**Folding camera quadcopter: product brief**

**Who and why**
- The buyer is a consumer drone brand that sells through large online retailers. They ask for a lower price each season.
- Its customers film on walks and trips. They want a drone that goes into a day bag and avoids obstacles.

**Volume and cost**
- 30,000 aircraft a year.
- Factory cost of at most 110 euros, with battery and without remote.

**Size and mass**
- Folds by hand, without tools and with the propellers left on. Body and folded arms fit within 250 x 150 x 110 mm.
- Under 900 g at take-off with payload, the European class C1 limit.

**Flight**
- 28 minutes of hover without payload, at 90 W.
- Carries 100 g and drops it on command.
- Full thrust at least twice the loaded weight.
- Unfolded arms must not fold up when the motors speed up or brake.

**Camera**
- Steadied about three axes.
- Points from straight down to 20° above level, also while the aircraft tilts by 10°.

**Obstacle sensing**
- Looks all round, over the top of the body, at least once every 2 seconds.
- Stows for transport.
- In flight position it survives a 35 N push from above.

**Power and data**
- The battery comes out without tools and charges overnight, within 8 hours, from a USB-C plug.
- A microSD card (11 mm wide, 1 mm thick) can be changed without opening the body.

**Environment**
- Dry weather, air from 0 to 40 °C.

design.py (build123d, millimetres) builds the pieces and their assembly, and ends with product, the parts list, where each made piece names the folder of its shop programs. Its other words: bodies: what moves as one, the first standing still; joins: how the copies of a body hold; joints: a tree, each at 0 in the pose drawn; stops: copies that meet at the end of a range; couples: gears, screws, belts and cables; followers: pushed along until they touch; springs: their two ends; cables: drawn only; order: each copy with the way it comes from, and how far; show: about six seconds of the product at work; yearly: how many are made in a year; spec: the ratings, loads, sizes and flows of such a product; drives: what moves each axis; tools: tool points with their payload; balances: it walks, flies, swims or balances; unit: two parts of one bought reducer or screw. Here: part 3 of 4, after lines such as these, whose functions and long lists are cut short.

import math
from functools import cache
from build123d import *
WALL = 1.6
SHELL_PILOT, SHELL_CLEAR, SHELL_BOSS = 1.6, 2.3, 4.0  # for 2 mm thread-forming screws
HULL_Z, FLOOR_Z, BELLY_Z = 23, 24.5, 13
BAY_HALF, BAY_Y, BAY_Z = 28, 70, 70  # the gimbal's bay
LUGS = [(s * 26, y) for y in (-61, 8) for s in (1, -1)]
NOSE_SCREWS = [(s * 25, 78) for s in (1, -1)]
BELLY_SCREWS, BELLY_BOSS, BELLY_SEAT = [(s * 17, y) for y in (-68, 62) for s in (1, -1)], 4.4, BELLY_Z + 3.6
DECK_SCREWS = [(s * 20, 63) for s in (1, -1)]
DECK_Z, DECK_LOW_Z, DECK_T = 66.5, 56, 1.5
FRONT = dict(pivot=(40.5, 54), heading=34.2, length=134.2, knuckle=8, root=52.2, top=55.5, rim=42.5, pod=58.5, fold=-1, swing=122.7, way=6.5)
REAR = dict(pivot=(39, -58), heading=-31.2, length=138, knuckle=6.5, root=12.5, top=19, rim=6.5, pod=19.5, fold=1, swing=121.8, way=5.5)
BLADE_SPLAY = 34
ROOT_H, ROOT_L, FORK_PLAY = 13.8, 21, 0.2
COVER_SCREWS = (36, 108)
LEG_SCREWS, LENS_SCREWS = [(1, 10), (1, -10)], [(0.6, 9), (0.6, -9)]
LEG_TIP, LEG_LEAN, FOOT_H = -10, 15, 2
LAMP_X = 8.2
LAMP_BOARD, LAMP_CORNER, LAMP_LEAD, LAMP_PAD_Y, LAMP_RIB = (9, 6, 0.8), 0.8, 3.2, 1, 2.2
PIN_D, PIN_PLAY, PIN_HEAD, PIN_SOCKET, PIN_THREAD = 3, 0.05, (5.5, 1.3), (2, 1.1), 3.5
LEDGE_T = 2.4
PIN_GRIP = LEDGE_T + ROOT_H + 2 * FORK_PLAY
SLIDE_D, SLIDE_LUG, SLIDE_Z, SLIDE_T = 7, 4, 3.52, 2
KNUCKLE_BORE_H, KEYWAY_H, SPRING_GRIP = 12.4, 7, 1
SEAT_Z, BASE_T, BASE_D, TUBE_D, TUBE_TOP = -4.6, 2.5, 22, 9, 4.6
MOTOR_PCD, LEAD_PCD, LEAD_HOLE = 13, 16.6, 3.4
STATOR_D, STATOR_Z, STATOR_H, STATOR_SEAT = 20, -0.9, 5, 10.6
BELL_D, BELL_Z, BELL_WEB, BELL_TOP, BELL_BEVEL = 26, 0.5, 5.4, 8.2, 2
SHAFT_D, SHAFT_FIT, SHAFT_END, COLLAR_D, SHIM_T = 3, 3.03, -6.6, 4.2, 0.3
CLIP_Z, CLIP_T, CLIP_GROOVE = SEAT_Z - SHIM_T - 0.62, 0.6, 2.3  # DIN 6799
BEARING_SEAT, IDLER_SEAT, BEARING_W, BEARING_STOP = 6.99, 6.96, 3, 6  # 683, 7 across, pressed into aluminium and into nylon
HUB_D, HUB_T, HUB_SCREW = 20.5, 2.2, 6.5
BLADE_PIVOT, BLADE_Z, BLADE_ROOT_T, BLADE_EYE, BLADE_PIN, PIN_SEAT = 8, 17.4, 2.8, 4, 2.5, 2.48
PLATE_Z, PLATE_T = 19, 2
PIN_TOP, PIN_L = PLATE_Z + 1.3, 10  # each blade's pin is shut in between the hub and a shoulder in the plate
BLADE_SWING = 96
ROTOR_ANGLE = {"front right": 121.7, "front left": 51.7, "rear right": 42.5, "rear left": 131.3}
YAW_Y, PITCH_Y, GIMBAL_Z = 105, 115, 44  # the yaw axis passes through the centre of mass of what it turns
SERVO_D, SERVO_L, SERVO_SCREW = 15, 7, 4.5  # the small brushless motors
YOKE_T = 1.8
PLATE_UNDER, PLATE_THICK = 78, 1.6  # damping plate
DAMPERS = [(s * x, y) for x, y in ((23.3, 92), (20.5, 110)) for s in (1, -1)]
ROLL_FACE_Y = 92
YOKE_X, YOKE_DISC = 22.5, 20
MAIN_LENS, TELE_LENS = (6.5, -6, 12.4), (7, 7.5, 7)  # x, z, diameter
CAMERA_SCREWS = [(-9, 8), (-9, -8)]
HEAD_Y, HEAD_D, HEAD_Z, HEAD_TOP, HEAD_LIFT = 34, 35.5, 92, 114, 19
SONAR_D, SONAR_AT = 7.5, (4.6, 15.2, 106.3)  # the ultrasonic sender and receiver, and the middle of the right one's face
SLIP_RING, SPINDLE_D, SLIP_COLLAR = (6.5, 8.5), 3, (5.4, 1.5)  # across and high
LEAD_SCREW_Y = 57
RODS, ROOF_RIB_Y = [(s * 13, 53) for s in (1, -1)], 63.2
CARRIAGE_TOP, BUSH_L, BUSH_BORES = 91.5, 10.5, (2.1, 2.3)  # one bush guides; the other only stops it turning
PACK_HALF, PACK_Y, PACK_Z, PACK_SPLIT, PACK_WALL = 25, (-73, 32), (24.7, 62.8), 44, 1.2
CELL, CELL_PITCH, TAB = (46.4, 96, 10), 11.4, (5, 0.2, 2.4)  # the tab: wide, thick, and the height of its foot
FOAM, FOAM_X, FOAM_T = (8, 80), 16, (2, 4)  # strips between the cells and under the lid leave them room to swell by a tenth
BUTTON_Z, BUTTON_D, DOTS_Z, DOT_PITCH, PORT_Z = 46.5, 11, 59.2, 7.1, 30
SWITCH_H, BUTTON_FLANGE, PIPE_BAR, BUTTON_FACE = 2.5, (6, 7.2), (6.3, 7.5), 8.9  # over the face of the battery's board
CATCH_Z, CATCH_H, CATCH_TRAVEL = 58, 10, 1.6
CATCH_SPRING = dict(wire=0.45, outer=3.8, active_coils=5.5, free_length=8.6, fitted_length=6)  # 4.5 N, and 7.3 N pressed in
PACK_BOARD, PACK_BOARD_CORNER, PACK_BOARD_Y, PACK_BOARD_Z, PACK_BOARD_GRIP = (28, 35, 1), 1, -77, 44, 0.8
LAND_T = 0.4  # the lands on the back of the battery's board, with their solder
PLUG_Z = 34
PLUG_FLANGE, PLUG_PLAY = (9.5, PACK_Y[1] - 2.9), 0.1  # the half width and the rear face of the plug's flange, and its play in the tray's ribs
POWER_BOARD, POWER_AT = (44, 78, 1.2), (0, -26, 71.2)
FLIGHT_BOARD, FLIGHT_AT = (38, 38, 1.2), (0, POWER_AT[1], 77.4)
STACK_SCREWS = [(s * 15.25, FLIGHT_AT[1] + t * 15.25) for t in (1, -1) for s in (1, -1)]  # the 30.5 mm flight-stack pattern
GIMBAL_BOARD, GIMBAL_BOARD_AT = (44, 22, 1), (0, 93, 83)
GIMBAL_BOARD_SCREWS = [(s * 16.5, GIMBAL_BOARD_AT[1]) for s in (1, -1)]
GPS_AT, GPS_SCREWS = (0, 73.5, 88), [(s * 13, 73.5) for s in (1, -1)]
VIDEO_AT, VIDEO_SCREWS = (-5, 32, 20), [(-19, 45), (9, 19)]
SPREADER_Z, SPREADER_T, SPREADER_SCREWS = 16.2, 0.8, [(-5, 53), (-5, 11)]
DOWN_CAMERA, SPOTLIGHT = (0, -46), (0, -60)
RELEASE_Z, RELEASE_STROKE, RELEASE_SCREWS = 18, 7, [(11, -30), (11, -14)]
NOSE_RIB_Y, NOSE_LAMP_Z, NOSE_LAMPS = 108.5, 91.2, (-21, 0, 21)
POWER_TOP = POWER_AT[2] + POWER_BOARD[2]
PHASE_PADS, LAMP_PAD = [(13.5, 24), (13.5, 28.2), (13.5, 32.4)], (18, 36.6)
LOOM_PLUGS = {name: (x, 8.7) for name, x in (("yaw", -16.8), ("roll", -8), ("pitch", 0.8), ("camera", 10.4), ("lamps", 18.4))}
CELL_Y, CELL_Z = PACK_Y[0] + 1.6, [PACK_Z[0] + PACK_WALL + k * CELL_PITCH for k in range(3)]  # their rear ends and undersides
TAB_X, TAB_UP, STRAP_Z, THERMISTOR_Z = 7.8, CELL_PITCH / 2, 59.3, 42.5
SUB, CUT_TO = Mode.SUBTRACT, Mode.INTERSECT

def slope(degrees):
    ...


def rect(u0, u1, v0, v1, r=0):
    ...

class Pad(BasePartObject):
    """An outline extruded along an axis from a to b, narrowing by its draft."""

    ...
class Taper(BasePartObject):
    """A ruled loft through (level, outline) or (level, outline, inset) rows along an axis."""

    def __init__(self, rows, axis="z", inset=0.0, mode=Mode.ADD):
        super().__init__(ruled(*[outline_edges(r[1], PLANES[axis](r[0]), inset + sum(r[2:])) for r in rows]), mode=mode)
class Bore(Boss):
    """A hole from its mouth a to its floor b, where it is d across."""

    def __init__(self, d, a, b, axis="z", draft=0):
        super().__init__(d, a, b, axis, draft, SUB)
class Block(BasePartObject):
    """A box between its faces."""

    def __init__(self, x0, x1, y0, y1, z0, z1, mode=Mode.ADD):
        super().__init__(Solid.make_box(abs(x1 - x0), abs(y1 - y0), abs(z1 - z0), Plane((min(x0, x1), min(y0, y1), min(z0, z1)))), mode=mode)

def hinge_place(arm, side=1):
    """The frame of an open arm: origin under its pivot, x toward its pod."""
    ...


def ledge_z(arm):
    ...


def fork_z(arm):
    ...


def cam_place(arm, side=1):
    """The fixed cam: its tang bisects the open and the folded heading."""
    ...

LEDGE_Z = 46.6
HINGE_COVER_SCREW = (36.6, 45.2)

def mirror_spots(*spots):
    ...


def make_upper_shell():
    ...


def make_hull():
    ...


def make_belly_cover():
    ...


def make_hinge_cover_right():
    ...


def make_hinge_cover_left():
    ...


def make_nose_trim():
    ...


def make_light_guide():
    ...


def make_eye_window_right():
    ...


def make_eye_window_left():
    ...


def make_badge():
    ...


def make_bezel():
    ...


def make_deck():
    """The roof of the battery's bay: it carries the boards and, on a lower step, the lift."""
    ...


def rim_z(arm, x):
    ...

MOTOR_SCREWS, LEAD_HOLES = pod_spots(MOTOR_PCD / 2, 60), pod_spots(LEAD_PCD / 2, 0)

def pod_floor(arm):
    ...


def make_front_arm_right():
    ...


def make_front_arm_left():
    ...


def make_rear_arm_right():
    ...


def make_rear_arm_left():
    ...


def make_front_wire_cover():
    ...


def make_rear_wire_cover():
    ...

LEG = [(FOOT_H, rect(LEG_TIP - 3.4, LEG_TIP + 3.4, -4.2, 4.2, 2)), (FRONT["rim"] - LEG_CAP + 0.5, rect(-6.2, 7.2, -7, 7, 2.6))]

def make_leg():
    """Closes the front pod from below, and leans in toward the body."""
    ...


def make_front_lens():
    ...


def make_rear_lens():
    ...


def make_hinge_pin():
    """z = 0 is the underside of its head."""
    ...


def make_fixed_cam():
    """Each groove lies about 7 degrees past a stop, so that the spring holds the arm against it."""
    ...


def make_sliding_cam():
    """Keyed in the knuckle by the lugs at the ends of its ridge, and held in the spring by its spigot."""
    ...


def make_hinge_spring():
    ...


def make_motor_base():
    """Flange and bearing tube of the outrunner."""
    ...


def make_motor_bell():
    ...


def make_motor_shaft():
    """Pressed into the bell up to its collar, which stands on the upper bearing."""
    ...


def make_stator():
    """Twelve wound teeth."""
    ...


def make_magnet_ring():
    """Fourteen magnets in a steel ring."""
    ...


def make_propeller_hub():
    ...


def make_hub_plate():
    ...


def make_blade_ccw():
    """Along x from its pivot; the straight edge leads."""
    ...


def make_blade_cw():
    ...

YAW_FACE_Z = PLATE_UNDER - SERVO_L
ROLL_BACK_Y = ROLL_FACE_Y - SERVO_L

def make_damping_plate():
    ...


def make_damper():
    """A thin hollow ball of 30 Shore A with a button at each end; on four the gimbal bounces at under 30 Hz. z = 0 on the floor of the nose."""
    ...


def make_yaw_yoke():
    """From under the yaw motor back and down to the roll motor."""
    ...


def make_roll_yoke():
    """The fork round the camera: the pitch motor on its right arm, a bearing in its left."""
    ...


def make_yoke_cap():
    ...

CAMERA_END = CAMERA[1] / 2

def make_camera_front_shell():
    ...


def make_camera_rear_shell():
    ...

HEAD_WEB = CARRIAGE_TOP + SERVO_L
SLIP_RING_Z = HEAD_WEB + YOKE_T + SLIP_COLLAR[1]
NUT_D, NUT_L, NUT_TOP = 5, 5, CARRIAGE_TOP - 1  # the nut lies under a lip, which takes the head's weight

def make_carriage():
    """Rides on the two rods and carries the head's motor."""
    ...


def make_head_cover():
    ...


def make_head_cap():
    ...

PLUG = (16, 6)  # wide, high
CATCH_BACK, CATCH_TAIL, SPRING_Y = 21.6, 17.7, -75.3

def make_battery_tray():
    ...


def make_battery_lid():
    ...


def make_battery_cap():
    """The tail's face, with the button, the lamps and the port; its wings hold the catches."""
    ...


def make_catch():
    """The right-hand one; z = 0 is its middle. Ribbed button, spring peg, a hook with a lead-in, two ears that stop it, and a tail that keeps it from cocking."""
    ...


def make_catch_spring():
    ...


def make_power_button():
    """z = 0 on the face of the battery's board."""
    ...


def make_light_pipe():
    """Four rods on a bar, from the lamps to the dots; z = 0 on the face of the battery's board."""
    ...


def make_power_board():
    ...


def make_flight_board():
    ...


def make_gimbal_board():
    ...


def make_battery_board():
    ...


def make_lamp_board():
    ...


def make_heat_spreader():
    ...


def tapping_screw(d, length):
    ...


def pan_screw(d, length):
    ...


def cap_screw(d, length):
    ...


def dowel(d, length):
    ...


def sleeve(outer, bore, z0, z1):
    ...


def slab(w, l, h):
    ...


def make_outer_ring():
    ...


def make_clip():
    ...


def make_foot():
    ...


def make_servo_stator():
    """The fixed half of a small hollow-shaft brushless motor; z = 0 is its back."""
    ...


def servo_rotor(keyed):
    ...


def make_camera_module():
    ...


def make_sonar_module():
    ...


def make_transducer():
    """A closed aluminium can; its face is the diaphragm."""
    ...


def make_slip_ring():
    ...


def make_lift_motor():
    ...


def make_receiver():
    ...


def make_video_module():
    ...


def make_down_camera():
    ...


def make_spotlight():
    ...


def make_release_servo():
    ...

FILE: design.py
def make_release_slider():
    with BuildPart() as part:
        Block(-2, 2.45, -22, -16, RELEASE_Z - 2, RELEASE_Z + 2)
        with Locations((0, 0, RELEASE_Z)):
            Bore(1.96, -16, -20, "y")
    return part.part


def blades(grow):
    """Five contact blades with pointed ends; or, grown, their slots with a lead-in."""
    def row(y, more):
        return y, rect(-0.3 - more, 0.3 + more, PLUG_Z - 1.8 - more, PLUG_Z + 1.8 + more)
    mouth, tip = PACK_Y[1] - 0.1, PACK_Y[1] - 4.5
    with GridLocations(2.8, 0, 5, 1):
        if grow:
            Taper([row(mouth, grow + 0.6), row(mouth - 1, grow), row(tip - 0.3, grow)], "y", mode=SUB)
        else:
            Taper([row(mouth + 0.2, 0), row(tip + 0.8, 0), row(tip, -0.2)], "y")


def make_battery_socket():
    with BuildPart() as part:
        Block(-9.5, 9.5, PACK_Y[1] + 0.05, 42, PLUG_Z - 4, PLUG_Z + 4)
        Pad(rect(-15.5, 15.5, 35, 41, 1.5), PLUG_Z - 4, PLUG_Z - 2, draft=0)
        blades(0)
        with Locations(*mirror_spots((12.5, 38))):
            Bore(SHELL_CLEAR, PLUG_Z - 4, PLUG_Z)
    return part.part


def make_battery_plug():
    with BuildPart() as part:
        Block(-PLUG[0] / 2, PLUG[0] / 2, PACK_Y[1] - 6.5, PACK_Y[1] - 0.2, PLUG_Z - PLUG[1] / 2, PLUG_Z + PLUG[1] / 2)
        Block(-PLUG_FLANGE[0], *PLUG_FLANGE, PACK_Y[1] - PACK_WALL - 0.17, PLUG_Z - PLUG[1] / 2, PLUG_Z + PLUG[1] / 2)
        blades(0.04)
    return part.part


def make_cell():
    """From its rear end and underside; the two tabs reach the board and lie on its lands."""
    (wide, long, high), (tab, t, foot), reach = CELL, TAB, PACK_BOARD_Y + LAND_T - CELL_Y
    with BuildPart() as part:
        Block(-wide / 2, wide / 2, 0, long, 0, high)
        with GridLocations(2 * TAB_X, 0, 2, 1):
            Block(-tab / 2, tab / 2, reach, 0, TAB_UP - foot / 2, TAB_UP - foot / 2 + t)
            Block(-tab / 2, tab / 2, reach, reach + t, TAB_UP - foot / 2, TAB_UP + foot / 2)
    return part.part


def make_usb_socket():
    """Upright USB-C receptacle: opening 8.34 x 2.56, 6.2 deep, tongue 6.69 x 0.7."""
    with BuildPart() as part:
        with BuildSketch():
            SlotOverall(8.94, 3.16)
        extrude(amount=7.5)
        with BuildSketch(Plane.XY.offset(7.5)):
            SlotOverall(8.34, 2.56)
        extrude(amount=-6.2, mode=SUB)
        Box(6.69, 0.7, 5.8, align=(Align.CENTER, Align.CENTER, Align.MIN))
    return part.part


def make_switch():
    with BuildPart() as part:
        Block(-2.6, 2.6, -2.6, 2.6, 0, 1.6)
        Bore(2.1, 1.6, 0.7)
    return part.part


# ======================================================================== assembly
DOWN = (180, 0, 0)
CORNERS = {"front right": (FRONT, 1), "front left": (FRONT, -1), "rear right": (REAR, 1), "rear left": (REAR, -1)}
HINGES = [hinge_place(arm, side) for arm, side in CORNERS.values()]
ARMS = [arm for arm, side in CORNERS.values()]
PODS = [hinge * Pos(arm["length"], 0, 0) for hinge, arm in zip(HINGES, ARMS)]
MOTORS = [pod * Pos(0, 0, arm["pod"]) for pod, arm in zip(PODS, ARMS)]
ROTORS = [Location(motor.position, (0, 0, ROTOR_ANGLE[name])) for motor, name in zip(MOTORS, CORNERS)]
BLADES = [rotor * Rot(0, 0, turn) * Pos(BLADE_PIVOT, 0, BLADE_Z) for rotor in ROTORS for turn in (0, 180)]
BLADE_COPIES = ["Blade CCW-1", "Blade CCW-2", "Blade CW-1", "Blade CW-2", "Blade CW-3", "Blade CW-4", "Blade CCW-3", "Blade CCW-4"]


def facing(at, way, x_dir=None):
    """A place whose z points along way."""
    return Location(Plane(at, x_dir=x_dir, z_dir=way))


X, Y, Z = Vector(1, 0, 0), Vector(0, 1, 0), Vector(0, 0, 1)
CAMERA_AT = Pos(0, PITCH_Y, GIMBAL_Z)
YAW_MOTOR, PITCH_MOTOR = facing((0, YAW_Y, PLATE_UNDER), -Z, Y), facing((YOKE_X, PITCH_Y, GIMBAL_Z), -X, Y)
ROLL_MOTOR, SCAN_MOTOR = facing((0, ROLL_BACK_Y, GIMBAL_Z), Y, Z), Pos(0, HEAD_Y, CARRIAGE_TOP)
IDLER = facing((-YOKE_X - YOKE_T, PITCH_Y, GIMBAL_Z), X)
PACK_FACE = facing((0, PACK_BOARD_Y - PACK_BOARD[2], PACK_BOARD_Z), -Y, X)
LEG_SLOPE = math.degrees(math.atan2(LEG[1][1][0][0] - LEG[0][1][0][0], LEG[1][0] - LEG[0][0]))
ANTENNA = Pos(LEG[0][1][0][0] + 1.41, 0, FOOT_H) * Rot(0, LEG_SLOPE, 0) * Pos(0.3, 0, 9)


def servo_screws(motor, back, plate):
    """The two screws in the back of a small motor, or in the face of its rotor."""
    return [motor * Location((s * SERVO_SCREW, 0, -plate if back else SERVO_L + plate), DOWN if back else (0, 0, 0)) for s in (1, -1)]


def up(spots, z):
    return [Location((x, y, z), DOWN) for x, y in spots]


def down(spots, z):
    return [Pos(x, y, z) for x, y in spots]


if __name__ == "__main__":
    long_screw, shell_screw, stack_screw = tapping_screw(2, 8), tapping_screw(2, 6), tapping_screw(2, 12)
    small_screw, tiny_screw = tapping_screw(1.7, 5), tapping_screw(1.4, 4)
    motor_screw, hub_screw, gimbal_screw = pan_screw(2, 4), cap_screw(2, 5), pan_screw(1.6, 4)
    inner_ring, outer_ring, clip, shim = sleeve(4.3, 3, 0, 3), make_outer_ring(), make_clip(), sleeve(4.2, 3.05, 0, SHIM_T)
    insert, spacer, foot, antenna = sleeve(3, 2, -4, 0), sleeve(4, 2.2, 0, 5), make_foot(), slab(0.6, 3.6, 26)
    blade_pin, rod, cell, transducer = dowel(BLADE_PIN, PIN_L), dowel(2, 36), make_cell(), make_transducer()
    cell_foam, lid_foam = [slab(*FOAM, t) for t in FOAM_T]
    servo_stator, plain_rotor, lead_sleeve = make_servo_stator(), servo_rotor(False), sleeve(LEAD_HOLE - 0.05, 3.1, 0, BASE_T)
    front_cover, rear_cover, leg, front_lens, rear_lens = make_front_wire_cover(), make_rear_wire_cover(), make_leg(), make_front_lens(), make_rear_lens()
    hinge_pin, fixed_cam, sliding_cam, hinge_spring = make_hinge_pin(), make_fixed_cam(), make_sliding_cam(), make_hinge_spring()
    base, bell, shaft, stator, magnet_ring = make_motor_base(), make_motor_bell(), make_motor_shaft(), make_stator(), make_magnet_ring()
    hub, hub_plate, blade_ccw, blade_cw = make_propeller_hub(), make_hub_plate(), make_blade_ccw(), make_blade_cw()
    lamp_board, damper, yoke_cap, catch, catch_spring = make_lamp_board(), make_damper(), make_yoke_cap(), make_catch(), make_catch_spring()
    bearings = [motor * Pos(0, 0, z) for motor in MOTORS for z in (SEAT_Z, TUBE_TOP - BEARING_W)] + [IDLER]
    origin = Location()
    assembly = Compound(children=[
        origin * make_hull(),  # Hull-1
        origin * make_upper_shell(),  # Upper shell-1
        origin * make_belly_cover(),  # Belly cover-1
        origin * make_deck(),  # Deck-1
        origin * make_nose_trim(),  # Nose trim-1
        origin * make_light_guide(),  # Light guide-1
        origin * make_eye_window_right(),  # Eye window right-1
        origin * make_eye_window_left(),  # Eye window left-1
        origin * make_badge(),  # Badge-1
        origin * make_bezel(),  # Bezel-1
        origin * make_hinge_cover_right(),  # Hinge cover right-1
        origin * make_hinge_cover_left(),  # Hinge cover left-1
        *[at * long_screw for at in up(LUGS, DECK_Z - 1.7)],  # Shell screw
        *[at * shell_screw for at in up(NOSE_SCREWS, BAY_Z)],  # Nose screw
        *[at * shell_screw for at in up(BELLY_SCREWS, BELLY_Z + 2)],  # Belly screw
        *[at * shell_screw for at in down(DECK_SCREWS, DECK_LOW_Z + DECK_T)],  # Deck screw
        *[at * small_screw for at in up(mirror_spots(HINGE_COVER_SCREW), LEDGE_Z)],  # Hinge cover screw

        HINGES[0] * make_front_arm_right(),  # Front arm right-1
        HINGES[1] * make_front_arm_left(),  # Front arm left-1
        HINGES[2] * make_rear_arm_right(),  # Rear arm right-1
        HINGES[3] * make_rear_arm_left(),  # Rear arm left-1
        *[at * front_cover for at in HINGES[:2]],  # Front wire cover
        *[at * rear_cover for at in HINGES[2:]],  # Rear wire cover
        *[at * Location((x, 0, rim_z(arm, x) - 1.4), DOWN) * small_screw for at, arm in zip(HINGES, ARMS) for x in COVER_SCREWS],  # Cover screw
        *[at * leg for at in PODS[:2]],  # Leg
        *[pod * at * small_screw for pod in PODS[:2] for at in up(LEG_SCREWS, FRONT["rim"] - 1.5)],  # Leg screw
        *[at * ANTENNA * antenna for at in PODS[:2]],  # Antenna
        *[at * front_lens for at in PODS[:2]],  # Front lens
        *[at * rear_lens for at in PODS[2:]],  # Rear lens
        *[pod * at * small_screw for pod in PODS[2:] for at in up(LENS_SCREWS, REAR["rim"] - 1.4)],  # Lens screw
        *[at * Pos(LEG_TIP * (arm is FRONT), 0, FOOT_H) * foot for at, arm in zip(PODS, ARMS)],  # Foot
        *[at * facing((LAMP_X, 0, pod_floor(arm) - 3.2), X, Y * side * arm["fold"]) * lamp_board for at, (arm, side) in zip(PODS, CORNERS.values())],  # Lamp board
        *[facing((x, NOSE_RIB_Y + 0.05, NOSE_LAMP_Z), Y, X) * lamp_board for x in NOSE_LAMPS],  # Lamp board

        *[at * Pos(0, 0, ledge_z(arm) - LEDGE_T) * hinge_pin for at, arm in zip(HINGES, ARMS)],  # Hinge pin
        *[at * Location((0, 0, fork_z(arm)), DOWN) * insert for at, arm in zip(HINGES, ARMS)],  # Insert
        *[cam_place(arm, side) * fixed_cam for arm, side in CORNERS.values()],  # Fixed cam
        *[at * Pos(0, 0, ledge_z(arm) + SLIDE_Z) * sliding_cam for at, arm in zip(HINGES, ARMS)],  # Sliding cam
        *[at * Pos(0, 0, ledge_z(arm) + SLIDE_Z + SLIDE_T) * hinge_spring for at, arm in zip(HINGES, ARMS)],  # Hinge spring

        *[at * base for at in MOTORS],  # Motor base
        *[at * stator for at in MOTORS],  # Stator
        *[at * Pos(*LEAD_HOLES[side * arm["fold"]], SEAT_Z) * lead_sleeve for at, (arm, side) in zip(MOTORS, CORNERS.values())],  # Lead sleeve
        *[at * inner_ring for at in bearings],  # Inner ring
        *[at * outer_ring for at in bearings],  # Outer ring
        *[motor * at * motor_screw for motor in MOTORS for at in up(MOTOR_SCREWS, SEAT_Z - 1.5)],  # Motor screw
        *[at * bell for at in ROTORS],  # Motor bell
        *[at * magnet_ring for at in ROTORS],  # Magnet ring
        *[at * shaft for at in ROTORS],  # Motor shaft
        *[at * Pos(0, 0, SEAT_Z - SHIM_T) * shim for at in ROTORS],  # Shim
        *[at * Pos(0, 0, CLIP_Z) * clip for at in ROTORS],  # Clip
        *[at * hub for at in ROTORS],  # Propeller hub
        *[at * Pos(0, s * HUB_SCREW, BELL_TOP + HUB_T) * hub_screw for at in ROTORS for s in (1, -1)],  # Hub screw
        *[at * hub_plate for at in ROTORS],  # Hub plate
        *[at * Pos(0, 0, PLATE_Z + 0.9) * small_screw for at in ROTORS],  # Plate screw
        *[at * Pos(0, 0, PIN_TOP - PIN_L - BLADE_Z) * blade_pin for at in BLADES],  # Blade pin
        *[at * blade_ccw for at in BLADES[:2] + BLADES[6:]],  # Blade CCW
        *[at * blade_cw for at in BLADES[2:6]],  # Blade CW

        *[at * damper for at in down(DAMPERS, BAY_Z + WALL)],  # Damper
        origin * make_damping_plate(),  # Damping plate-1
        Pos(GIMBAL_BOARD_AT) * make_gimbal_board(),  # Gimbal board-1
        *[at * small_screw for at in down(GIMBAL_BOARD_SCREWS, GIMBAL_BOARD_AT[2] + GIMBAL_BOARD[2])],  # Gimbal board screw
        YAW_MOTOR * servo_stator,  # Yaw stator-1
        YAW_MOTOR * plain_rotor,  # Yaw rotor-1
        origin * make_yaw_yoke(),  # Yaw yoke-1
        ROLL_MOTOR * servo_stator,  # Roll stator-1
        ROLL_MOTOR * Rot(0, 0, 90) * plain_rotor,  # Roll rotor-1
        origin * make_roll_yoke(),  # Roll yoke-1
        PITCH_MOTOR * servo_stator,  # Pitch stator-1
        PITCH_MOTOR * servo_rotor(True),  # Pitch rotor-1
        *[at * gimbal_screw for at in servo_screws(YAW_MOTOR, True, PLATE_THICK) + servo_screws(YAW_MOTOR, False, YOKE_T)],  # Yaw screw
        *[at * gimbal_screw for at in servo_screws(ROLL_MOTOR, True, YOKE_T) + servo_screws(ROLL_MOTOR * Rot(0, 0, 90), False, YOKE_T)],  # Roll screw
        *[at * gimbal_screw for at in servo_screws(PITCH_MOTOR, True, YOKE_T)],  # Pitch screw
        IDLER * dowel(PIN_D, 12),  # Idler pin-1
        *[facing((s * (YOKE_X + YOKE_T), PITCH_Y, GIMBAL_Z), X * s, Y) * yoke_cap for s in (1, -1)],  # Yoke cap
        CAMERA_AT * make_camera_front_shell(),  # Camera front shell-1
        CAMERA_AT * make_camera_rear_shell(),  # Camera rear shell-1
        CAMERA_AT * make_camera_module(),  # Camera module-1
        CAMERA_AT * facing((MAIN_LENS[0], CAMERA_END + 0.1, MAIN_LENS[1]), Y) * sleeve(MAIN_LENS[2] - 2.1, 0, 0, 0.7),  # Main glass-1
        CAMERA_AT * facing((TELE_LENS[0], CAMERA_END + 0.1, TELE_LENS[1]), Y) * sleeve(TELE_LENS[2] - 2.1, 0, 0, 0.7),  # Tele glass-1
        *[CAMERA_AT * facing((x, -1.4, z), -Y) * small_screw for x, z in CAMERA_SCREWS],  # Camera screw

        Pos(0, LEAD_SCREW_Y, DECK_LOW_Z) * make_lift_motor(),  # Lift motor-1
        Pos(0, LEAD_SCREW_Y, DECK_LOW_Z) * sleeve(3, 0, -4, 37),  # Lead screw-1
        Pos(0, LEAD_SCREW_Y, NUT_TOP) * sleeve(NUT_D, 3.05, -NUT_L, 0),  # Lift nut-1
        *[at * gimbal_screw for at in down(mirror_spots((4.5, LEAD_SCREW_Y)), DECK_LOW_Z + DECK_T)],  # Lift screw
        *[at * rod for at in down(RODS, DECK_LOW_Z + DECK_T)],  # Guide rod
        origin * make_carriage(),  # Carriage-1
        SCAN_MOTOR * servo_stator,  # Scan stator-1
        SCAN_MOTOR * plain_rotor,  # Scan rotor-1
        *[at * gimbal_screw for at in servo_screws(SCAN_MOTOR, True, YOKE_T) + servo_screws(SCAN_MOTOR, False, YOKE_T)],  # Scan screw
        Pos(0, HEAD_Y) * make_head_cover(),  # Head cover-1
        Pos(0, HEAD_Y) * make_head_cap(),  # Head cap-1
        Pos(0, HEAD_Y, SLIP_RING_Z) * make_slip_ring(),  # Slip ring-1
        Pos(0, HEAD_Y) * sleeve(SPINDLE_D, 1.6, CARRIAGE_TOP - YOKE_T, SLIP_RING_Z + SLIP_RING[1] - 1),  # Slip ring spindle-1
        Pos(0, HEAD_Y) * make_sonar_module(),  # Sonar module-1
        *[facing((x, HEAD_Y + y, z), Y) * transducer for x, y, z in mirror_spots(SONAR_AT)],  # Transducer

        Pos(POWER_AT) * make_power_board(),  # Power board-1
        Pos(FLIGHT_AT) * make_flight_board(),  # Flight board-1
        *[at * spacer for at in down(STACK_SCREWS, POWER_AT[2] + POWER_BOARD[2])],  # Spacer
        *[at * stack_screw for at in down(STACK_SCREWS, FLIGHT_AT[2] + FLIGHT_BOARD[2])],  # Stack screw
        origin * make_battery_socket(),  # Battery socket-1
        *[at * shell_screw for at in down(mirror_spots((12.5, 38)), PLUG_Z - 2)],  # Socket screw
        Pos(GPS_AT) * make_receiver(),  # Satellite receiver-1
        *[at * small_screw for at in up(GPS_SCREWS, GPS_AT[2])],  # Receiver screw
        Pos(VIDEO_AT) * make_video_module(),  # Video module-1
        *[at * tiny_screw for at in up(VIDEO_SCREWS, VIDEO_AT[2])],  # Video screw
        Pos(VIDEO_AT[0] + 2, VIDEO_AT[1], SPREADER_Z + SPREADER_T) * slab(18, 16, 0.75),  # Thermal pad-1
        Pos(*VIDEO_AT[:2], SPREADER_Z) * make_heat_spreader(),  # Heat spreader-1
        *[at * small_screw for at in up(SPREADER_SCREWS, SPREADER_Z)],  # Spreader screw
        Pos(*DOWN_CAMERA, HULL_Z) * make_down_camera(),  # Downward camera-1
        Pos(*SPOTLIGHT, HULL_Z) * make_spotlight(),  # Spotlight-1
        origin * make_release_servo(),  # Release servo-1
        origin * make_release_slider(),  # Release slider-1
        facing((0, -20, RELEASE_Z), Y) * dowel(2, 24),  # Release pin-1
        *[at * small_screw for at in up(RELEASE_SCREWS, HULL_Z - 4)],  # Release screw

        origin * make_battery_tray(),  # Battery tray-1
        origin * make_battery_lid(),  # Battery lid-1
        origin * make_battery_cap(),  # Battery cap-1
        *[Pos(0, CELL_Y, z) * cell for z in CELL_Z],  # Cell
        *[Pos(x, CELL_Y + CELL[1] / 2, z + CELL[2]) * cell_foam for z in CELL_Z[:2] for x in (FOAM_X, -FOAM_X)],  # Cell foam
        *[Pos(x, CELL_Y + CELL[1] / 2, CELL_Z[2] + CELL[2]) * lid_foam for x in (FOAM_X, -FOAM_X)],  # Lid foam
        origin * make_battery_plug(),  # Battery plug-1
        PACK_FACE * Pos(0, 0, -PACK_BOARD[2]) * make_battery_board(),  # Battery board-1
        PACK_FACE * Pos(0, PORT_Z - PACK_BOARD_Z) * make_usb_socket(),  # USB socket-1
        PACK_FACE * Pos(0, BUTTON_Z - PACK_BOARD_Z) * make_switch(),  # Switch-1
        PACK_FACE * Pos(0, BUTTON_Z - PACK_BOARD_Z) * sleeve(2, 0, 1, SWITCH_H),  # Switch plunger-1
        PACK_FACE * Pos(0, BUTTON_Z - PACK_BOARD_Z) * make_power_button(),  # Power button-1
        PACK_FACE * Pos(0, DOTS_Z - PACK_BOARD_Z) * make_light_pipe(),  # Light pipe-1
        *[Location((0, 0, CATCH_Z), (0, turn, 0)) * catch for turn in (0, 180)],  # Catch
        *[facing((s * CATCH_BACK, SPRING_Y, CATCH_Z), X * -s) * catch_spring for s in (1, -1)],  # Catch spring
    ])


# ======================================================================== product
GREY, DARK, BLACK = "#4b4d52 plastic", "#2b2b2d plastic", "#171718 plastic"
MADE = {
    ("PC-ABS", GREY): ["Hull", "Upper shell", "Belly cover", "Nose trim", "Hinge cover right", "Hinge cover left", "Leg", "Yoke cap"],
    ("PC-ABS", BLACK): ["Deck", "Camera front shell", "Camera rear shell"],
    ("PA6-GF30", GREY): ["Front arm right", "Front arm left", "Rear arm right", "Rear arm left", "Front wire cover", "Rear wire cover"],
    ("PA6-GF30", BLACK): ["Propeller hub", "Hub plate", "Blade CCW", "Blade CW", "Damping plate", "Yaw yoke", "Roll yoke"],
    ("PC", DARK): ["Badge", "Bezel", "Eye window right", "Eye window left"],
    ("PC", BLACK): ["Head cover", "Head cap"],
    ("PC", "#3f78ff plastic"): ["Light guide"],
    ("PC", "#27d545 plastic"): ["Front lens"],
    ("PC", "#c4161c plastic"): ["Rear lens"],
    ("PC", "#f2f2f2 plastic"): ["Light pipe"],
    ("ABS V0", GREY): ["Battery tray", "Battery lid", "Battery cap", "Power button"],
    ("acetal (POM)", DARK): ["Catch"],
    ("acetal (POM)", "white plastic"): ["Carriage"],
    ("stainless steel 420", "stainless steel"): ["Sliding cam"],
    ("silicone", "black rubber"): ["Damper"],
    ("sintered steel", "steel"): ["Fixed cam"],
    ("cold-heading steel C10C", "zinc steel"): ["Hinge pin"],
    ("stainless steel 304", "stainless steel"): ["Hinge spring", "Catch spring"],
    ("stainless steel 303", "stainless steel"): ["Motor shaft"],
    ("aluminium 6061-T6", "aluminium"): ["Motor base", "Motor bell"],
    ("aluminium 5052-H32", "aluminium"): ["Heat spreader"],
    ("FR4", "green plastic"): ["Power board", "Flight board", "Gimbal board", "Battery board", "Lamp board"],
}
STANDARD = {
    "TAPPING 2x8": ["Shell screw"], "TAPPING 2x12": ["Stack screw"],
    "TAPPING 2x6": ["Nose screw", "Belly screw", "Deck screw", "Socket screw"],
    "TAPPING 1.7x5": ["Cover screw", "Leg screw", "Plate screw", "Gimbal board screw", "Camera screw", "Receiver screw", "Spreader screw",
                      "Lens screw", "Hinge cover screw", "Release screw"],
    "TAPPING 1.4x4": ["Video screw"],
    # Every machine screw, and the hinge pins' threads, carry a locking patch
    "ISO7045 M2x4": ["Motor screw"], "ISO4762 M2x5": ["Hub screw"], "ISO7045 M1.6x4": ["Yaw screw", "Roll screw", "Pitch screw", "Scan screw", "Lift screw"],
    "ISO2338 2.5x10": ["Blade pin"], "ISO2338 3x12": ["Idler pin"],
    "BEARING 683": ["Inner ring", "Outer ring"], "DIN6799 2.3": ["Clip"], "INSERT M2x4": ["Insert"], "FOOT 6x2": ["Foot"],
}


def unit(name, material, finish, grams, threads=()):
    return {"bought": name, "material": material, "finish": finish, "grams": grams, **({"threads": threads} if threads else {})}


def tapped(d, pitch, spots, z0, z1):
    return [{"male": False, "d": d, "pitch": pitch, "from": [x, y, z0], "to": [x, y, z1]} for x, y in spots]


def small_motor(axis, name, rotor_holes=True):
    holes = mirror_spots((SERVO_SCREW, 0))
    return {f"{axis} stator": unit(name, "aluminium", "black paint", 2.6, tapped(1.6, 0.35, holes, 0, 2.8)),
            f"{axis} rotor": unit(name, "steel", "black paint", 2.2, tapped(1.6, 0.35, holes, SERVO_L, 4.3) if rotor_holes else ())}


OUTRUNNER = "frameless brushless motor 2005, 12 slots 14 poles, 1000 rpm/V, 11.4 V 35 W"
LIFT_SET = "lead screw actuator: N20 gear motor 5 V 600 rpm with encoder, M3 lead screw and knurled nut"
GIMBAL_MOTOR, CAPSULE = "hollow-shaft brushless gimbal motor 15 x 7, stator 1103, with angle sensor and six loose wires, 5 V 1.5 W", "capsule slip ring 6.5 x 8.5 with long knurled spindle, three ways, 1 A"
SONAR = "ultrasonic ranging module with a sending and a receiving transducer, 5 V 0.2 W"
LINEAR_SERVO, TACT_SWITCH = "linear micro servo 5 V, 7 mm stroke, 2 N", "tactile switch 5.2 x 5.2 x 2.5, 12 V 50 mA"
pieces = {name: {"folder": name.lower().replace(" ", "_"), "material": material, "finish": finish} for (material, finish), names in MADE.items() for name in names}
pieces |= {name: {"bought": size} for size, names in STANDARD.items() for name in names}

pieces |= {
    "Stator": unit(OUTRUNNER, "steel", "copper", 9), "Magnet ring": unit(OUTRUNNER, "steel", "steel", 4.8),
    "Shim": unit("shim washer 3 x 4.2 x 0.3", "brass", "brass", 0.02),  # chosen from 0.1 to 0.5 to take up the rotor's end play
    "Spacer": unit("nylon spacer 4 x 2.2 x 5", "PA6", "white plastic", 0.05),
    "Guide rod": unit("hardened and ground shaft 2 h6 x 36", "steel", "steel", 0.9), "Release pin": unit("hardened and ground shaft 2 h6 x 24", "steel", "steel", 0.6),
    "Lead sleeve": unit("insulating sleeve 3.35 x 3.1 x 2.5", "polyimide", BLACK, 0.01),
    "Antenna": unit("antenna strip 2.4 and 5 GHz with coaxial lead", "FR4", BLACK, 0.3),
    **small_motor("Yaw", GIMBAL_MOTOR), **small_motor("Roll", GIMBAL_MOTOR), **small_motor("Pitch", f"{GIMBAL_MOTOR}, square hub", False), **small_motor("Scan", GIMBAL_MOTOR),
    "Slip ring": unit(CAPSULE, "PC", BLACK, 0.6), "Slip ring spindle": unit(CAPSULE, "brass", "brass", 0.6),
    "Camera module": unit("dual-lens camera module with gyro, 5 V 0.8 W", "FR4", BLACK, 6),
    "Main glass": unit("cover glass 10.3 x 0.7", "glass", "#8a93a0 paint", 0.15), "Tele glass": unit("cover glass 4.9 x 0.7", "glass", "#8a93a0 paint", 0.03),
    "Lift motor": unit(LIFT_SET, "steel", "steel", 9, tapped(1.6, 0.35, mirror_spots((4.5, 0)), 0, -3)),
    "Lead screw": unit(LIFT_SET, "steel", "steel", 1.8), "Lift nut": unit(LIFT_SET, "brass", "brass", 0.5),
    "Sonar module": unit(SONAR, "PC", BLACK, 2), "Transducer": unit(SONAR, "aluminium", "aluminium", 0.4),
    "Satellite receiver": unit("satellite receiver with compass and 18 mm patch, 5 V 0.2 W", "FR4", "#c9b08a plastic", 7),
    "Video module": unit("5 GHz Wi-Fi video and 2.4 GHz radio module with microSD slot, 5 V 2 W", "FR4", "steel", 7),
    "Thermal pad": unit("thermal pad 18 x 16 x 0.75", "silicone", "#7d92b5 plastic", 0.3),
    "Downward camera": unit("optical-flow camera module 3.3 V 0.1 W", "PC", BLACK, 1), "Spotlight": unit("LED spotlight and strobe module 5 V 0.5 W", "PC", "clear", 0.8),
    "Release servo": unit(LINEAR_SERVO, "FR4", BLACK, 1.4), "Release slider": unit(LINEAR_SERVO, "acetal (POM)", "white plastic", 0.1),
    "Battery socket": unit("five-blade battery connector 40 A, male", "PA6", BLACK, 3), "Battery plug": unit("five-way battery connector 40 A, female", "PA6", BLACK, 2),
    "Cell": unit("lithium polymer pouch cell 3.8 V 4500 mAh 10C with thermistor", "aluminium", "aluminium", 70),
    "Cell foam": unit("soft foam tape 8 x 80 x 2", "foam", "black rubber", 0.1), "Lid foam": unit("soft foam tape 8 x 80 x 4", "foam", "black rubber", 0.2),
    "USB socket": unit("upright USB-C receptacle, 7.5 high", "steel", "nickel", 0.6),
    "Switch": unit(TACT_SWITCH, "PA6", "steel", 0.1), "Switch plunger": unit(TACT_SWITCH, "brass", "brass", 0.02),
}
for name in ("Hub screw", "Plate screw", "Blade pin"):
    pieces[name]["finish"] = "blackened steel"
pieces["Hinge pin"]["threads"] = [{"male": True, "d": 2, "pitch": 0.4, "from": [0, 0, PIN_GRIP + 0.4], "to": [0, 0, PIN_GRIP + PIN_THREAD]}]


def some(name, first, last=None):
    return [f"{name}-{k}" for k in range(first, (last or first) + 1)]


def nth(name, n, each=1):
    """The copies of a piece that belong to corner n."""
    return some(name, each * (n - 1) + 1, each * n)


def put(copies, way=None, travel=15, **more):
    return {"put": [copies] if isinstance(copies, str) else copies, **({"from": list(way), "travel": travel} if way else {}), **more}


def group(name, *steps):
    return {"group": name, "steps": list(steps)}


def spot(place, *at):
    return [round(v, 2) for v in (place * Pos(*at)).position]


def joint(name, kind, on, moves, at, axis, span=None, **more):
    return {"name": name, "type": kind, "on": on, "moves": moves, "at": list(at), "axis": list(axis), **({"range": sorted(span)} if span else {}), **more}


def drive(name, fixed, moving, rated, peak, speed):
    return {"joint": name, "by": [fixed, moving], "rated": rated, "peak": peak, "speed": speed, "brake": False}


def stowed(corner):
    """Both blades swung together, pointing back along their arm and away from the body."""
    arm, side = CORNERS[corner]
    turn = side * (arm["heading"] - 90 + arm["fold"] * BLADE_SPLAY) - ROTOR_ANGLE[corner]
    return {f"{corner} rotor": round(turn % 360 - 180, 1), f"{corner} blade 1": 90, f"{corner} blade 2": -90}


STOWED = {corner: stowed(corner) for corner in CORNERS}
bodies, joins, joints, stops, followers, springs, drives, arm_groups, propeller_steps = {"frame": []}, [], [], [], [], [], [], [], []
for n, (corner, (arm, side)) in enumerate(CORNERS.items(), 1):
    hinge, motor, rotor, front = HINGES[n - 1], MOTORS[n - 1], ROTORS[n - 1], arm is FRONT
    own = lambda *names: [f"{name}-{n}" for name in names]
    beam = f"{corner.capitalize().replace(' ', ' arm ')}-1"
    cover, lens = (f"Front wire cover-{n}", f"Front lens-{n}") if front else (f"Rear wire cover-{n - 2}", f"Rear lens-{n - 2}")
    inner, outer, pins, pair_of_blades = nth("Inner ring", n, 2), nth("Outer ring", n, 2), nth("Blade pin", n, 2), BLADE_COPIES[2 * n - 2:2 * n]
    base, stator, bell, ring, shaft, hub, plate = own("Motor base", "Stator", "Motor bell", "Magnet ring", "Motor shaft", "Propeller hub", "Hub plate")
    fixed, sliding, spring, lamp, foot = own("Fixed cam", "Sliding cam", "Hinge spring", "Lamp board", "Foot")
    bodies[f"{corner} arm"] = [beam, cover, lens, base, stator, lamp, foot, spring, *own("Lead sleeve"), *outer, *nth("Motor screw", n, 3), *nth("Cover screw", n, 2),
                               *([*own("Leg", "Antenna"), *nth("Leg screw", n, 2)] if front else nth("Lens screw", n - 2, 2))]
    bodies[f"{corner} cam"] = [sliding]
    bodies[f"{corner} rotor"] = [bell, ring, shaft, hub, plate, *own("Shim", "Clip", "Plate screw"), *inner, *pins, *nth("Hub screw", n, 2)]
    joins += [[stator, base, "glue"], [f"Lead sleeve-{n}", base, "glue"], [ring, bell, "glue"], [shaft, bell, "press"],
              [lamp, beam, "glue"], [cover, beam, "glue"], [spring, beam, "press"], [fixed, "Hull-1" if front else "Belly cover-1", "press"],
              [foot, f"Leg-{n}" if front else lens, "glue"], *[[o, base, "press"] for o in outer],
              [f"Insert-{n}", "Upper shell-1" if front else "Hull-1", "press"],  # knurled, and melted in with a hot tip
              *[[i, shaft, "press"] for i in inner],  # a push fit, held between the collar and the clip
              *[[pin, seat, "press"] for pin in pins for seat in (hub, plate)], *([[*own("Antenna", "Leg"), "glue"], [lens, beam, "glue"]] if front else [])]
    folded, first = side * arm["fold"] * arm["swing"], {**STOWED[corner.replace("front", "rear")], corner.replace("front", "rear") + " fold": side * REAR["swing"]} if front else {}
    joints += [joint(f"{corner} fold", "hinge", "frame", f"{corner} arm", spot(hinge, 0, 0, arm["root"]), Z, (0, folded),
                     holds_by=[sliding, fixed], after=first | STOWED[corner], lifted=True),
               joint(f"{corner} cam", "slide", f"{corner} arm", f"{corner} cam", spot(hinge, 0, 0, ledge_z(arm) + SLIDE_Z), Z, (-0.35, 0.75)),
               joint(f"{corner} rotor", "hinge", f"{corner} arm", f"{corner} rotor", spot(motor, 0, 0, 0), Z)]
    stops += [{"joint": f"{corner} fold", "at": 0, "between": [beam, "Hull-1" if front else "Belly cover-1"]},
              {"joint": f"{corner} fold", "at": folded, "between": [f"Leg-{n}" if front else beam, "Belly cover-1"]}]
    followers.append({"joint": f"{corner} cam", "between": [sliding, fixed], "toward": -1})
    springs.append({"copy": spring, "from": [f"{corner} cam", spot(hinge, 0, 0, ledge_z(arm) + SLIDE_Z + SLIDE_T)], "to": [f"{corner} arm", spot(hinge, 0, 0, ledge_z(arm) + KNUCKLE_BORE_H)]})
    drives.append(drive(f"{corner} rotor", stator, ring, 0.03, 0.07, 8500 * 6))
    for k, blade in enumerate(pair_of_blades):
        name = f"{corner} blade {k + 1}"
        bodies[name] = [blade]
        joints.append(joint(name, "hinge", f"{corner} rotor", name, spot(BLADES[2 * n - 2 + k], 0, 0, 0), Z, (-BLADE_SWING, BLADE_SWING), holds_by="load"))
        stops += [{"joint": name, "at": at, "between": [blade, hub]} for at in (-BLADE_SWING, BLADE_SWING)]
    out = (rotor * Pos(X)).position - rotor.position
    arm_groups += [
        group(f"bell {n}", put(bell), put(shaft, -Z), put(ring, -Z)),  # then balanced, with a dab of putty inside its rim
        # A tube through the empty lower seat backs the upper inner ring as the shaft goes in.
        # The lower bearing follows under a punch on both its rings, with the flange in a collet and the shaft's top on an anvil.
        group(f"motor {n}", put(base), put([outer[1], inner[1]], Z), put(own("Lead sleeve"), Z), put(stator, Z),
              put(f"@bell {n}", Z, 25), put([outer[0], inner[0]], -Z), put(own("Shim"), -Z), put(own("Clip"), -out)),
        *([group(f"leg {n}", put(own("Leg")), put(own("Antenna"), (hinge * Rot(0, LEG_SLOPE, 0) * Pos(Z)).position - hinge.position, 40), put(foot, -Z))] if front else []),
        group(f"arm {n}", put(beam), put(f"@motor {n}", Z), put(nth("Motor screw", n, 3), -Z), put(lamp, -Z), put(lens, -Z),
              *([put(f"@leg {n}", -Z), put(nth("Leg screw", n, 2), -Z)] if front else [put(nth("Lens screw", n - 2, 2), -Z), put(foot, -Z)]),
              put(cover, -Z), put(nth("Cover screw", n, 2), -Z), put(spring, -Z), put(sliding, -Z))]
    propeller_steps += [group(f"propeller {n}", put(hub), put(pins, Z), put(pair_of_blades, Z), put(plate, Z), put(own("Plate screw"), Z)),
                        put(f"@propeller {n}", Z), put(nth("Hub screw", n, 2), Z)]

bodies |= {
    "gimbal yaw": ["Yaw rotor-1", "Yaw yoke-1", "Roll stator-1", *some("Yaw screw", 3, 4), *some("Roll screw", 1, 2)],
    "gimbal roll": ["Roll rotor-1", "Roll yoke-1", "Pitch stator-1", "Outer ring-9", *some("Roll screw", 3, 4), *some("Pitch screw", 1, 2), *some("Yoke cap", 1, 2)],
    "camera": ["Pitch rotor-1", "Camera front shell-1", "Camera rear shell-1", "Camera module-1", "Main glass-1", "Tele glass-1", "Idler pin-1", "Inner ring-9", *some("Camera screw", 1, 2)],
    "carriage": ["Carriage-1", "Lift nut-1", "Scan stator-1", "Slip ring spindle-1", *some("Scan screw", 1, 2)],
    "lead screw": ["Lead screw-1"],
    "head": ["Scan rotor-1", "Head cover-1", "Head cap-1", "Slip ring-1", "Sonar module-1", *some("Transducer", 1, 2), *some("Scan screw", 3, 4)],
    "release": ["Release slider-1", "Release pin-1"],
    "battery": ["Battery tray-1", "Battery lid-1", "Battery cap-1", "Battery plug-1", "Battery board-1", "USB socket-1", "Switch-1", "Light pipe-1", *some("Cell", 1, 3),
                *some("Cell foam", 1, 4), *some("Lid foam", 1, 2), *some("Catch spring", 1, 2)],
    "right catch": ["Catch-1"], "left catch": ["Catch-2"], "button": ["Power button-1", "Switch plunger-1"],
}
joins += [[a, b, "glue"] for a, b in (
    ("Badge-1", "Upper shell-1"), ("Bezel-1", "Upper shell-1"), ("Nose trim-1", "Upper shell-1"), ("Light guide-1", "Nose trim-1"), ("Eye window right-1", "Light guide-1"),
    ("Eye window left-1", "Light guide-1"), *[(lamp, "Upper shell-1") for lamp in some("Lamp board", 5, 7)], ("Downward camera-1", "Hull-1"), ("Spotlight-1", "Hull-1"),
    ("Thermal pad-1", "Video module-1"), ("Yoke cap-1", "Roll yoke-1"), ("Yoke cap-2", "Roll yoke-1"), ("Camera module-1", "Camera front shell-1"), ("Main glass-1", "Camera front shell-1"),
    ("Tele glass-1", "Camera front shell-1"), ("Head cap-1", "Head cover-1"), ("Sonar module-1", "Head cover-1"), ("Slip ring-1", "Head cover-1"),
    ("Light pipe-1", "Battery cap-1"), ("Cell-1", "Battery tray-1"), *[(foam, "Cell-3") for foam in some("Lid foam", 1, 2)],
    *[(foam, cell) for k in (1, 2) for foam in nth("Cell foam", k, 2) for cell in some("Cell", k, k + 1)])]
joins += [["Outer ring-9", "Roll yoke-1", "press"], ["Inner ring-9", "Idler pin-1", "press"], ["Lift nut-1", "Carriage-1", "press"], ["Release pin-1", "Release slider-1", "press"],
          ["Slip ring spindle-1", "Carriage-1", "press"],
          *[[rod, "Deck-1", "press"] for rod in some("Guide rod", 1, 2)],  # a push fit; the upper shell shuts each rod in
          ["Battery lid-1", "Battery tray-1", "weld"], ["Battery cap-1", "Battery tray-1", "weld"], ["Battery cap-1", "Battery lid-1", "weld"],  # ultrasonic
          ["Switch-1", "Battery board-1", "solder"], ["USB socket-1", "Battery board-1", "solder"], *[[cell, "Battery board-1", "solder"] for cell in some("Cell", 1, 3)],
          *[[damper, seat, "snap"] for damper in some("Damper", 1, 4) for seat in ("Hull-1", "Damping plate-1")]]
joints += [
    joint("gimbal yaw", "hinge", "frame", "gimbal yaw", (0, YAW_Y, YAW_FACE_Z), Z, (-32.5, 32.5)),
    joint("gimbal roll", "hinge", "gimbal yaw", "gimbal roll", (0, ROLL_FACE_Y, GIMBAL_Z), Y, (-35, 35)),
    joint("gimbal pitch", "hinge", "gimbal roll", "camera", (0, PITCH_Y, GIMBAL_Z), X, (-110, 35)),  # it points from -90 to 20; the rest cancels the aircraft's tilt
    joint("head lift", "slide", "frame", "carriage", (0, HEAD_Y, CARRIAGE_TOP), Z, (-HEAD_LIFT, 0)),
    joint("lead screw", "hinge", "frame", "lead screw", (0, LEAD_SCREW_Y, DECK_LOW_Z), Z),
    joint("head scan", "hinge", "carriage", "head", (0, HEAD_Y, HEAD_WEB), Z),
    joint("release", "slide", "frame", "release", (0, -19, RELEASE_Z), Y, (-RELEASE_STROKE, 0)),
    joint("battery", "slide", "frame", "battery", (0, 0, PACK_SPLIT), -Y, (0, 122), comes_out=True, after={"right catch": CATCH_TRAVEL, "left catch": CATCH_TRAVEL}, holds_by=["Catch-1", "Hull-1"]),
    joint("right catch", "slide", "battery", "right catch", (CATCH_BACK, SPRING_Y, CATCH_Z), -X, (0, CATCH_TRAVEL)),
    joint("left catch", "slide", "battery", "left catch", (-CATCH_BACK, SPRING_Y, CATCH_Z), X, (0, CATCH_TRAVEL)),
    # The switch's own spring holds the button out; the 0.3 of free play beyond that is the button's alone, not the plunger's
    joint("button", "slide", "battery", "button", (0, PACK_BOARD_Y, BUTTON_Z), Y, (-0.3, 0.3), holds_by=["Switch plunger-1", "Switch-1"]),
]
springs += [{"copy": f"Catch spring-{k}", "from": [f"{name} catch", [s * CATCH_BACK, SPRING_Y, CATCH_Z]], "to": ["battery", [s * (CATCH_BACK - CATCH_SPRING["fitted_length"]), SPRING_Y, CATCH_Z]]}
            for k, name, s in ((1, "right", 1), (2, "left", -1))]
SERVO_TORQUE = (0.0035, 0.006)
drives += [drive("gimbal yaw", "Yaw stator-1", "Yaw rotor-1", *SERVO_TORQUE, 100), drive("gimbal roll", "Roll stator-1", "Roll rotor-1", *SERVO_TORQUE, 100),
           drive("gimbal pitch", "Pitch stator-1", "Pitch rotor-1", *SERVO_TORQUE, 100), drive("head lift", "Lift motor-1", "Lift nut-1", 10, 20, 5),
           drive("head scan", "Scan stator-1", "Scan rotor-1", *SERVO_TORQUE, 360), drive("release", "Release servo-1", "Release slider-1", 2, 2.4, 30)]

order = [
    *arm_groups,
    group("head", put("Carriage-1"), put(["Scan stator-1", "Scan rotor-1"], Z), put(some("Scan screw", 1, 2), -Z), put("Head cover-1", Z), put(some("Scan screw", 3, 4), Z),
          put(["Slip ring-1", "Slip ring spindle-1"], Z, 30), put(["Sonar module-1", *some("Transducer", 1, 2)], Z), put("Head cap-1", Z)),
    # The nut is pressed into the carriage beforehand, and the carriage then runs down the lead screw as that turns
    group("deck", put("Deck-1"), put(["Lift motor-1", "Lead screw-1", "Lift nut-1"], -Z, 45), put(some("Lift screw", 1, 2), Z), put(some("Guide rod", 1, 2), Z), put("@head", Z, 20),
          put("Power board-1", Z), put(some("Spacer", 1, 4), Z), put("Flight board-1", Z), put(some("Stack screw", 1, 4), Z)),
    group("camera", put("Camera front shell-1"), put("Camera module-1", -Y, 25), put(["Main glass-1", "Tele glass-1"], Y), put(["Pitch stator-1", "Pitch rotor-1"], -Y),
          put("Camera rear shell-1", -Y), put(some("Camera screw", 1, 2), -Y, 20)),
    # The pin is pressed in flush while the inner ring lies on an anvil; a flat punch then bears on pin and both rings, with the yoke's arm backed
    group("idler", put(["Outer ring-9", "Inner ring-9"]), put("Idler pin-1", X)),
    group("gimbal", put("Damping plate-1"), put(["Yaw stator-1", "Yaw rotor-1"], -Z), put(some("Yaw screw", 1, 2), Z), put("Yaw yoke-1", -Z), put(some("Yaw screw", 3, 4), -Z),
          put(["Roll stator-1", "Roll rotor-1"], Y), put(some("Roll screw", 1, 2), -Y), put("Roll yoke-1", Y), put(some("Roll screw", 3, 4), Y), put("@camera", Y, 35),
          put(some("Pitch screw", 1, 2), X), put("@idler", -X), put("Yoke cap-1", X), put("Yoke cap-2", -X),
          put("Gimbal board-1", Z), put(some("Gimbal board screw", 1, 2), Z)),
    group("roof", put("Upper shell-1"), put(some("Insert", 1, 2), -Z), put("Satellite receiver-1", -Z, 30), put(some("Receiver screw", 1, 2), -Z), put(some("Lamp board", 5, 7), -Z, 25),
          put(["Badge-1", "Bezel-1"], Z)),
    group("nose", put("Nose trim-1"), put("Light guide-1", -Y, 30), put(["Eye window right-1", "Eye window left-1"], Y)),
    group("battery board", put("Battery board-1"), put("USB socket-1", -Y), put(["Switch-1", "Switch plunger-1"], -Y)),
    # The tabs, the straps and the plug are soldered while the board and the cells lie open on all sides
    group("cells", put("Cell-1"), put(nth("Cell foam", 1, 2), Z), put("Cell-2", Z), put(nth("Cell foam", 2, 2), Z), put("Cell-3", Z), put(some("Lid foam", 1, 2), Z), put("@battery board", -Y)),
    group("battery cap", put("Battery cap-1"), put(["Light pipe-1", "Power button-1"], Y, 20), put(some("Catch", 1, 2), Y), put(some("Catch spring", 1, 2), Y)),
    group("battery", put("Battery tray-1"), put("@cells", Z, 30), put("Battery plug-1", Z), put("Battery lid-1", Z, 30), put("@battery cap", -Y, 20)),
    group("belly", put("Belly cover-1"), put(some("Fixed cam", 3, 4), Z)),
    group("release", put(["Release servo-1", "Release slider-1"]), put("Release pin-1", Y)),
    group("aircraft", put("Hull-1"), put(some("Insert", 3, 4), -Z), put(some("Fixed cam", 1, 2), Z), put("Battery socket-1", Z, 60), put(some("Socket screw", 1, 2), Z, 60),
          put("Video module-1", -Z), put(some("Video screw", 1, 2), -Z), put("Thermal pad-1", -Z), put("Heat spreader-1", -Z), put(some("Spreader screw", 1, 2), -Z),
          put(["Downward camera-1", "Spotlight-1"], -Z), put("@release", -Z), put(some("Release screw", 1, 2), -Z),
          # The hinge pins locate the belly and the roof, so they go in before the screws
          put("@arm 3", -Z, 40), put("@arm 4", -Z, 40), put("@belly", -Z, 20), put(some("Hinge pin", 3, 4), -Z, 25), put(some("Belly screw", 1, 4), -Z),
          put("@deck", Z, 60), put(some("Deck screw", 1, 2), Z, 40), put(some("Damper", 1, 4), Z), {"put": ["@gimbal"], "path": [[0, 0, 4], [0, 60, 0]]},
          put("@arm 1", Z, 40), put("@arm 2", Z, 40), put("@roof", Z, 55), put(some("Hinge pin", 1, 2), -Z, 25), put(some("Shell screw", 1, 4), -Z, 70), put(some("Nose screw", 1, 2), -Z),
          put(["Hinge cover right-1", "Hinge cover left-1"], -Z), put(some("Hinge cover screw", 1, 2), -Z), put("@nose", Y), *propeller_steps),
    # It is the battery that slides into the aircraft, and its catches give way as it goes home
    put("@battery"), put("@aircraft", Y, 125, aside={"Catch-1": [-CATCH_TRAVEL, 0, 0], "Catch-2": [CATCH_TRAVEL, 0, 0]}),
]

# Rails
#   11.4 V, 27 A peak: three cells -> battery board (30 A fuse, protection, and the button's switch, which cuts every drive) -> sleeved straps side by side -> plug and socket
#                      -> 16 AWG pair, taped together to keep its field from the compass -> power board
#   13 V, 0.7 A:       USB-C -> three-cell charger on the battery board
#   5 V, 3 A:          step-down converter on the power board -> lamps, lift, and by the link lead the flight board, its modules, the gimbal board and the camera
#   3.3 V, 0.6 A:      a regulator each on the power, flight and gimbal boards -> controllers, gyro, barometer, angle sensors, downward camera
# Loads
#   rotor motors, 3 A rated and 7 A peak each: a sensorless six-transistor controller each on the power board, by three 24 AWG wires round the knuckle and along the arm
#   arm lamps: power board, by a twin lead beside the phases; nose lamps: gimbal board, by a plug and two wires from lamp to lamp
#   yaw, roll and pitch motors with their angle sensors: three drivers on the gimbal board, by six loose 32 AWG wires each, which are threaded first and then pressed into their plug
#   camera and its gyro: six such wires to the gimbal board, and on to the video module; antennas: video module, by a coaxial lead each
#   lift motor: H-bridge on the power board, by two wires, and its encoder by a three-core lead in the same plug
#   scan motor and its angle sensor: driver on the flight board, by six wires; sonar: flight board, by three through the slip ring
#   satellite receiver, video module, release servo, downward camera and spotlight: flight board, by a plug-in lead each
# On each board, sockets of one series and pin count have their supply on the same pins, so that swapped leads do no harm
# A bead of silicone anchors each soldered lead to its board
RED, WHITE, JET = (f"{colour} rubber" for colour in ("red", "white", "black"))
FINE, FINE_PITCH = 0.4, 0.8  # 32 AWG, and the pitch of its plugs and pads


def cable(d, finish, *runs):
    """Along runs of (body, corners), each corner rounded to three and a half diameters."""
    corners = [(body, Vector(at)) for body, points in runs for at in points]
    legs = [b - a for (_, a), (_, b) in zip(corners, corners[1:])]
    through = [(*corners[0], legs[0])]
    room = [leg.length * (0.9 if k in (0, len(legs) - 1) else 0.48) for k, leg in enumerate(legs)]
    for k, ((body, at), before, after) in enumerate(zip(corners[1:], legs, legs[1:])):
        reach = min(max(3.5 * d * slope(before.get_angle(after) / 2), 0.4), room[k], room[k + 1])
        through += [(body, at - before.normalized() * reach, before), (body, at + after.normalized() * reach, after)]
    through.append((*corners[-1], legs[-1]))
    return {"d": d, "finish": finish, "through": [[body, [round(v, 2) for v in at], [round(v, 3) for v in way.normalized()]] for body, at, way in through]}


def spanned(first, second):
    """Two stretches of a cable with a free span between them, which follows a joint."""
    return first | {"through": first["through"] + second["through"]}


def over_hinge(d, on_arm, on_frame):
    return spanned(cable(d, JET, on_arm), cable(d, JET, on_frame))


def abreast(offset, *runs):
    """Runs that keep beside the given ones, from an offset at their start."""
    bodies, points = zip(*[(body, Vector(at)) for body, run in runs for at in run])
    ways, offset, beside = [(b - a).normalized() for a, b in zip(points, points[1:])], Vector(offset), []
    for body, at, before, after in zip(bodies, points, ways[:1] + ways, ways + ways[-1:]):
        mitre = offset - before * (offset.dot(before + after) / before.dot(before + after))
        offset = mitre - after * mitre.dot(after)
        beside.append((body, [at + mitre]))
    return beside


def loom(across, high, *runs, ends=(0, -1)):
    """Fine wires in rows and columns; they leave their plug level and side by side, and part again at their pads."""
    (_, (start, toward, *_)), end = runs[0], Vector(runs[-1][1][-1])
    side = (Vector(toward) - start).cross(Z).normalized()
    wires = [abreast((side * (i - (across - 1) / 2) + Z * (j - (high - 1) / 2)) * FINE, *runs) for i in range(across) for j in range(high)]
    for k, wire in enumerate(wires):
        spread = {0: Vector(start) + side * (k - (len(wires) - 1) / 2) * FINE_PITCH, -1: end + (wire[-1][1][0] - end) * FINE_PITCH / FINE}
        for at in ends:
            wire[at] = wire[at][0], [spread[at]]
    return [cable(FINE, JET, *wire) for wire in wires]


def along_arm(corner, level, *in_pod):
    """From points in a pod, down the channel and out beside the knuckle; across is toward the side of the fold."""
    arm, side = CORNERS[corner]
    pod, low, high = arm["length"], arm["rim"] + 0.6 + level, arm["root"] + level
    out = [(5.9, 3), (3.4, 5.2), (0.8, 6.3)] if arm is FRONT else [(6.9, 3), (5.4, 5)]
    points = [*[(pod + x, across, low if z is None else z) for x, across, z in in_pod], (pod - 11, 3, low), (ROOT_L, 3, high), *[(x, across, high) for x, across in out]]
    return f"{corner} arm", [(hinge_place(arm, side) * Pos(x, side * arm["fold"] * across, z)).position for x, across, z in points]


def to_power_board(corner, level, pad):
    """From the window, with a slack bight that takes up the fold, beside the battery and down into a hole of the power board."""
    arm, side = CORNERS[corner]
    x, y, z, top = pad[0], POWER_AT[1] - arm["fold"] * pad[1], arm["root"] + level, POWER_TOP + 3.6 + 0.6 * level
    if arm is FRONT:
        points = [(23.4, 49.4, z), (20.4, 44.6, z), (28.8, 42, z + 4), (28.8, 35, z + 11), (28.6, 25, 71 + level), (25 - level * 1.2, 15, top), (x, y, top)]
    else:
        up, under = -49.6 + level * 1.1, HULL_Z - 2.2
        points = [(22.4, -50.8, z + 1.6), (10, -57, z + 2), (10, up + 4, z + 2), (27.6, up, under), (27.6, up, 44), (27.6, up - 6.5, 60), (27.6, up - 6.5, top), (x, y, top)]
    return "frame", [(side * u, v, w) for u, v, w in [*points, (x, y, POWER_TOP)]]


PHASE_LEVELS, LAMP_LEVEL, ANTENNA_LEVEL = (1.2, 2.4, 3.6), 4.6, 5.5  # over the arm's underside
cables = []
for corner, (arm, side) in CORNERS.items():
    x, across = LEAD_HOLES[1]
    for level, pad, (dx, dy) in zip(PHASE_LEVELS, PHASE_PADS[::-arm["fold"]], ((0.75, -0.6), (-0.4, 0.9), (0.5, 0.4))):
        cables.append(over_hinge(1.1, along_arm(corner, level, (x + dx, across + dy, arm["pod"] + STATOR_Z - 0.8), (x + dx, across + dy, None)), to_power_board(corner, level, pad)))
    lamp_z = pod_floor(arm) - 3.2
    cables.append(over_hinge(0.7, along_arm(corner, LAMP_LEVEL, (LAMP_X, LAMP_LEAD, lamp_z), (LAMP_X - 4, LAMP_LEAD, lamp_z), (0, 3, None)), to_power_board(corner, LAMP_LEVEL, LAMP_PAD)))
    if arm is FRONT:
        z = arm["root"] + ANTENNA_LEVEL
        cables.append(over_hinge(0.8, along_arm(corner, ANTENNA_LEVEL, (-4.6, 0, 35.3), (-1.5, 0, 45), (-4, 0.5, 48.6)),
                                 ("frame", [(side * x, y, z) for x, y, z in ((23.4, 49.4, z), (20.8, 45, z), (20.8, 48, 47), (11, 58.7, 33), (11, 58.7, 21.9), (11, 47, 21.4))])))


def off_gimbal_board(name, x, y):
    """Out of a plug at the board's front edge, and over to above a hole in the damping plate."""
    at = on_gimbal(LOOM_PLUGS[name], 0.9)
    return "frame", [at, (at.X, y, at.Z), (x, y, at.Z - 2.4)]
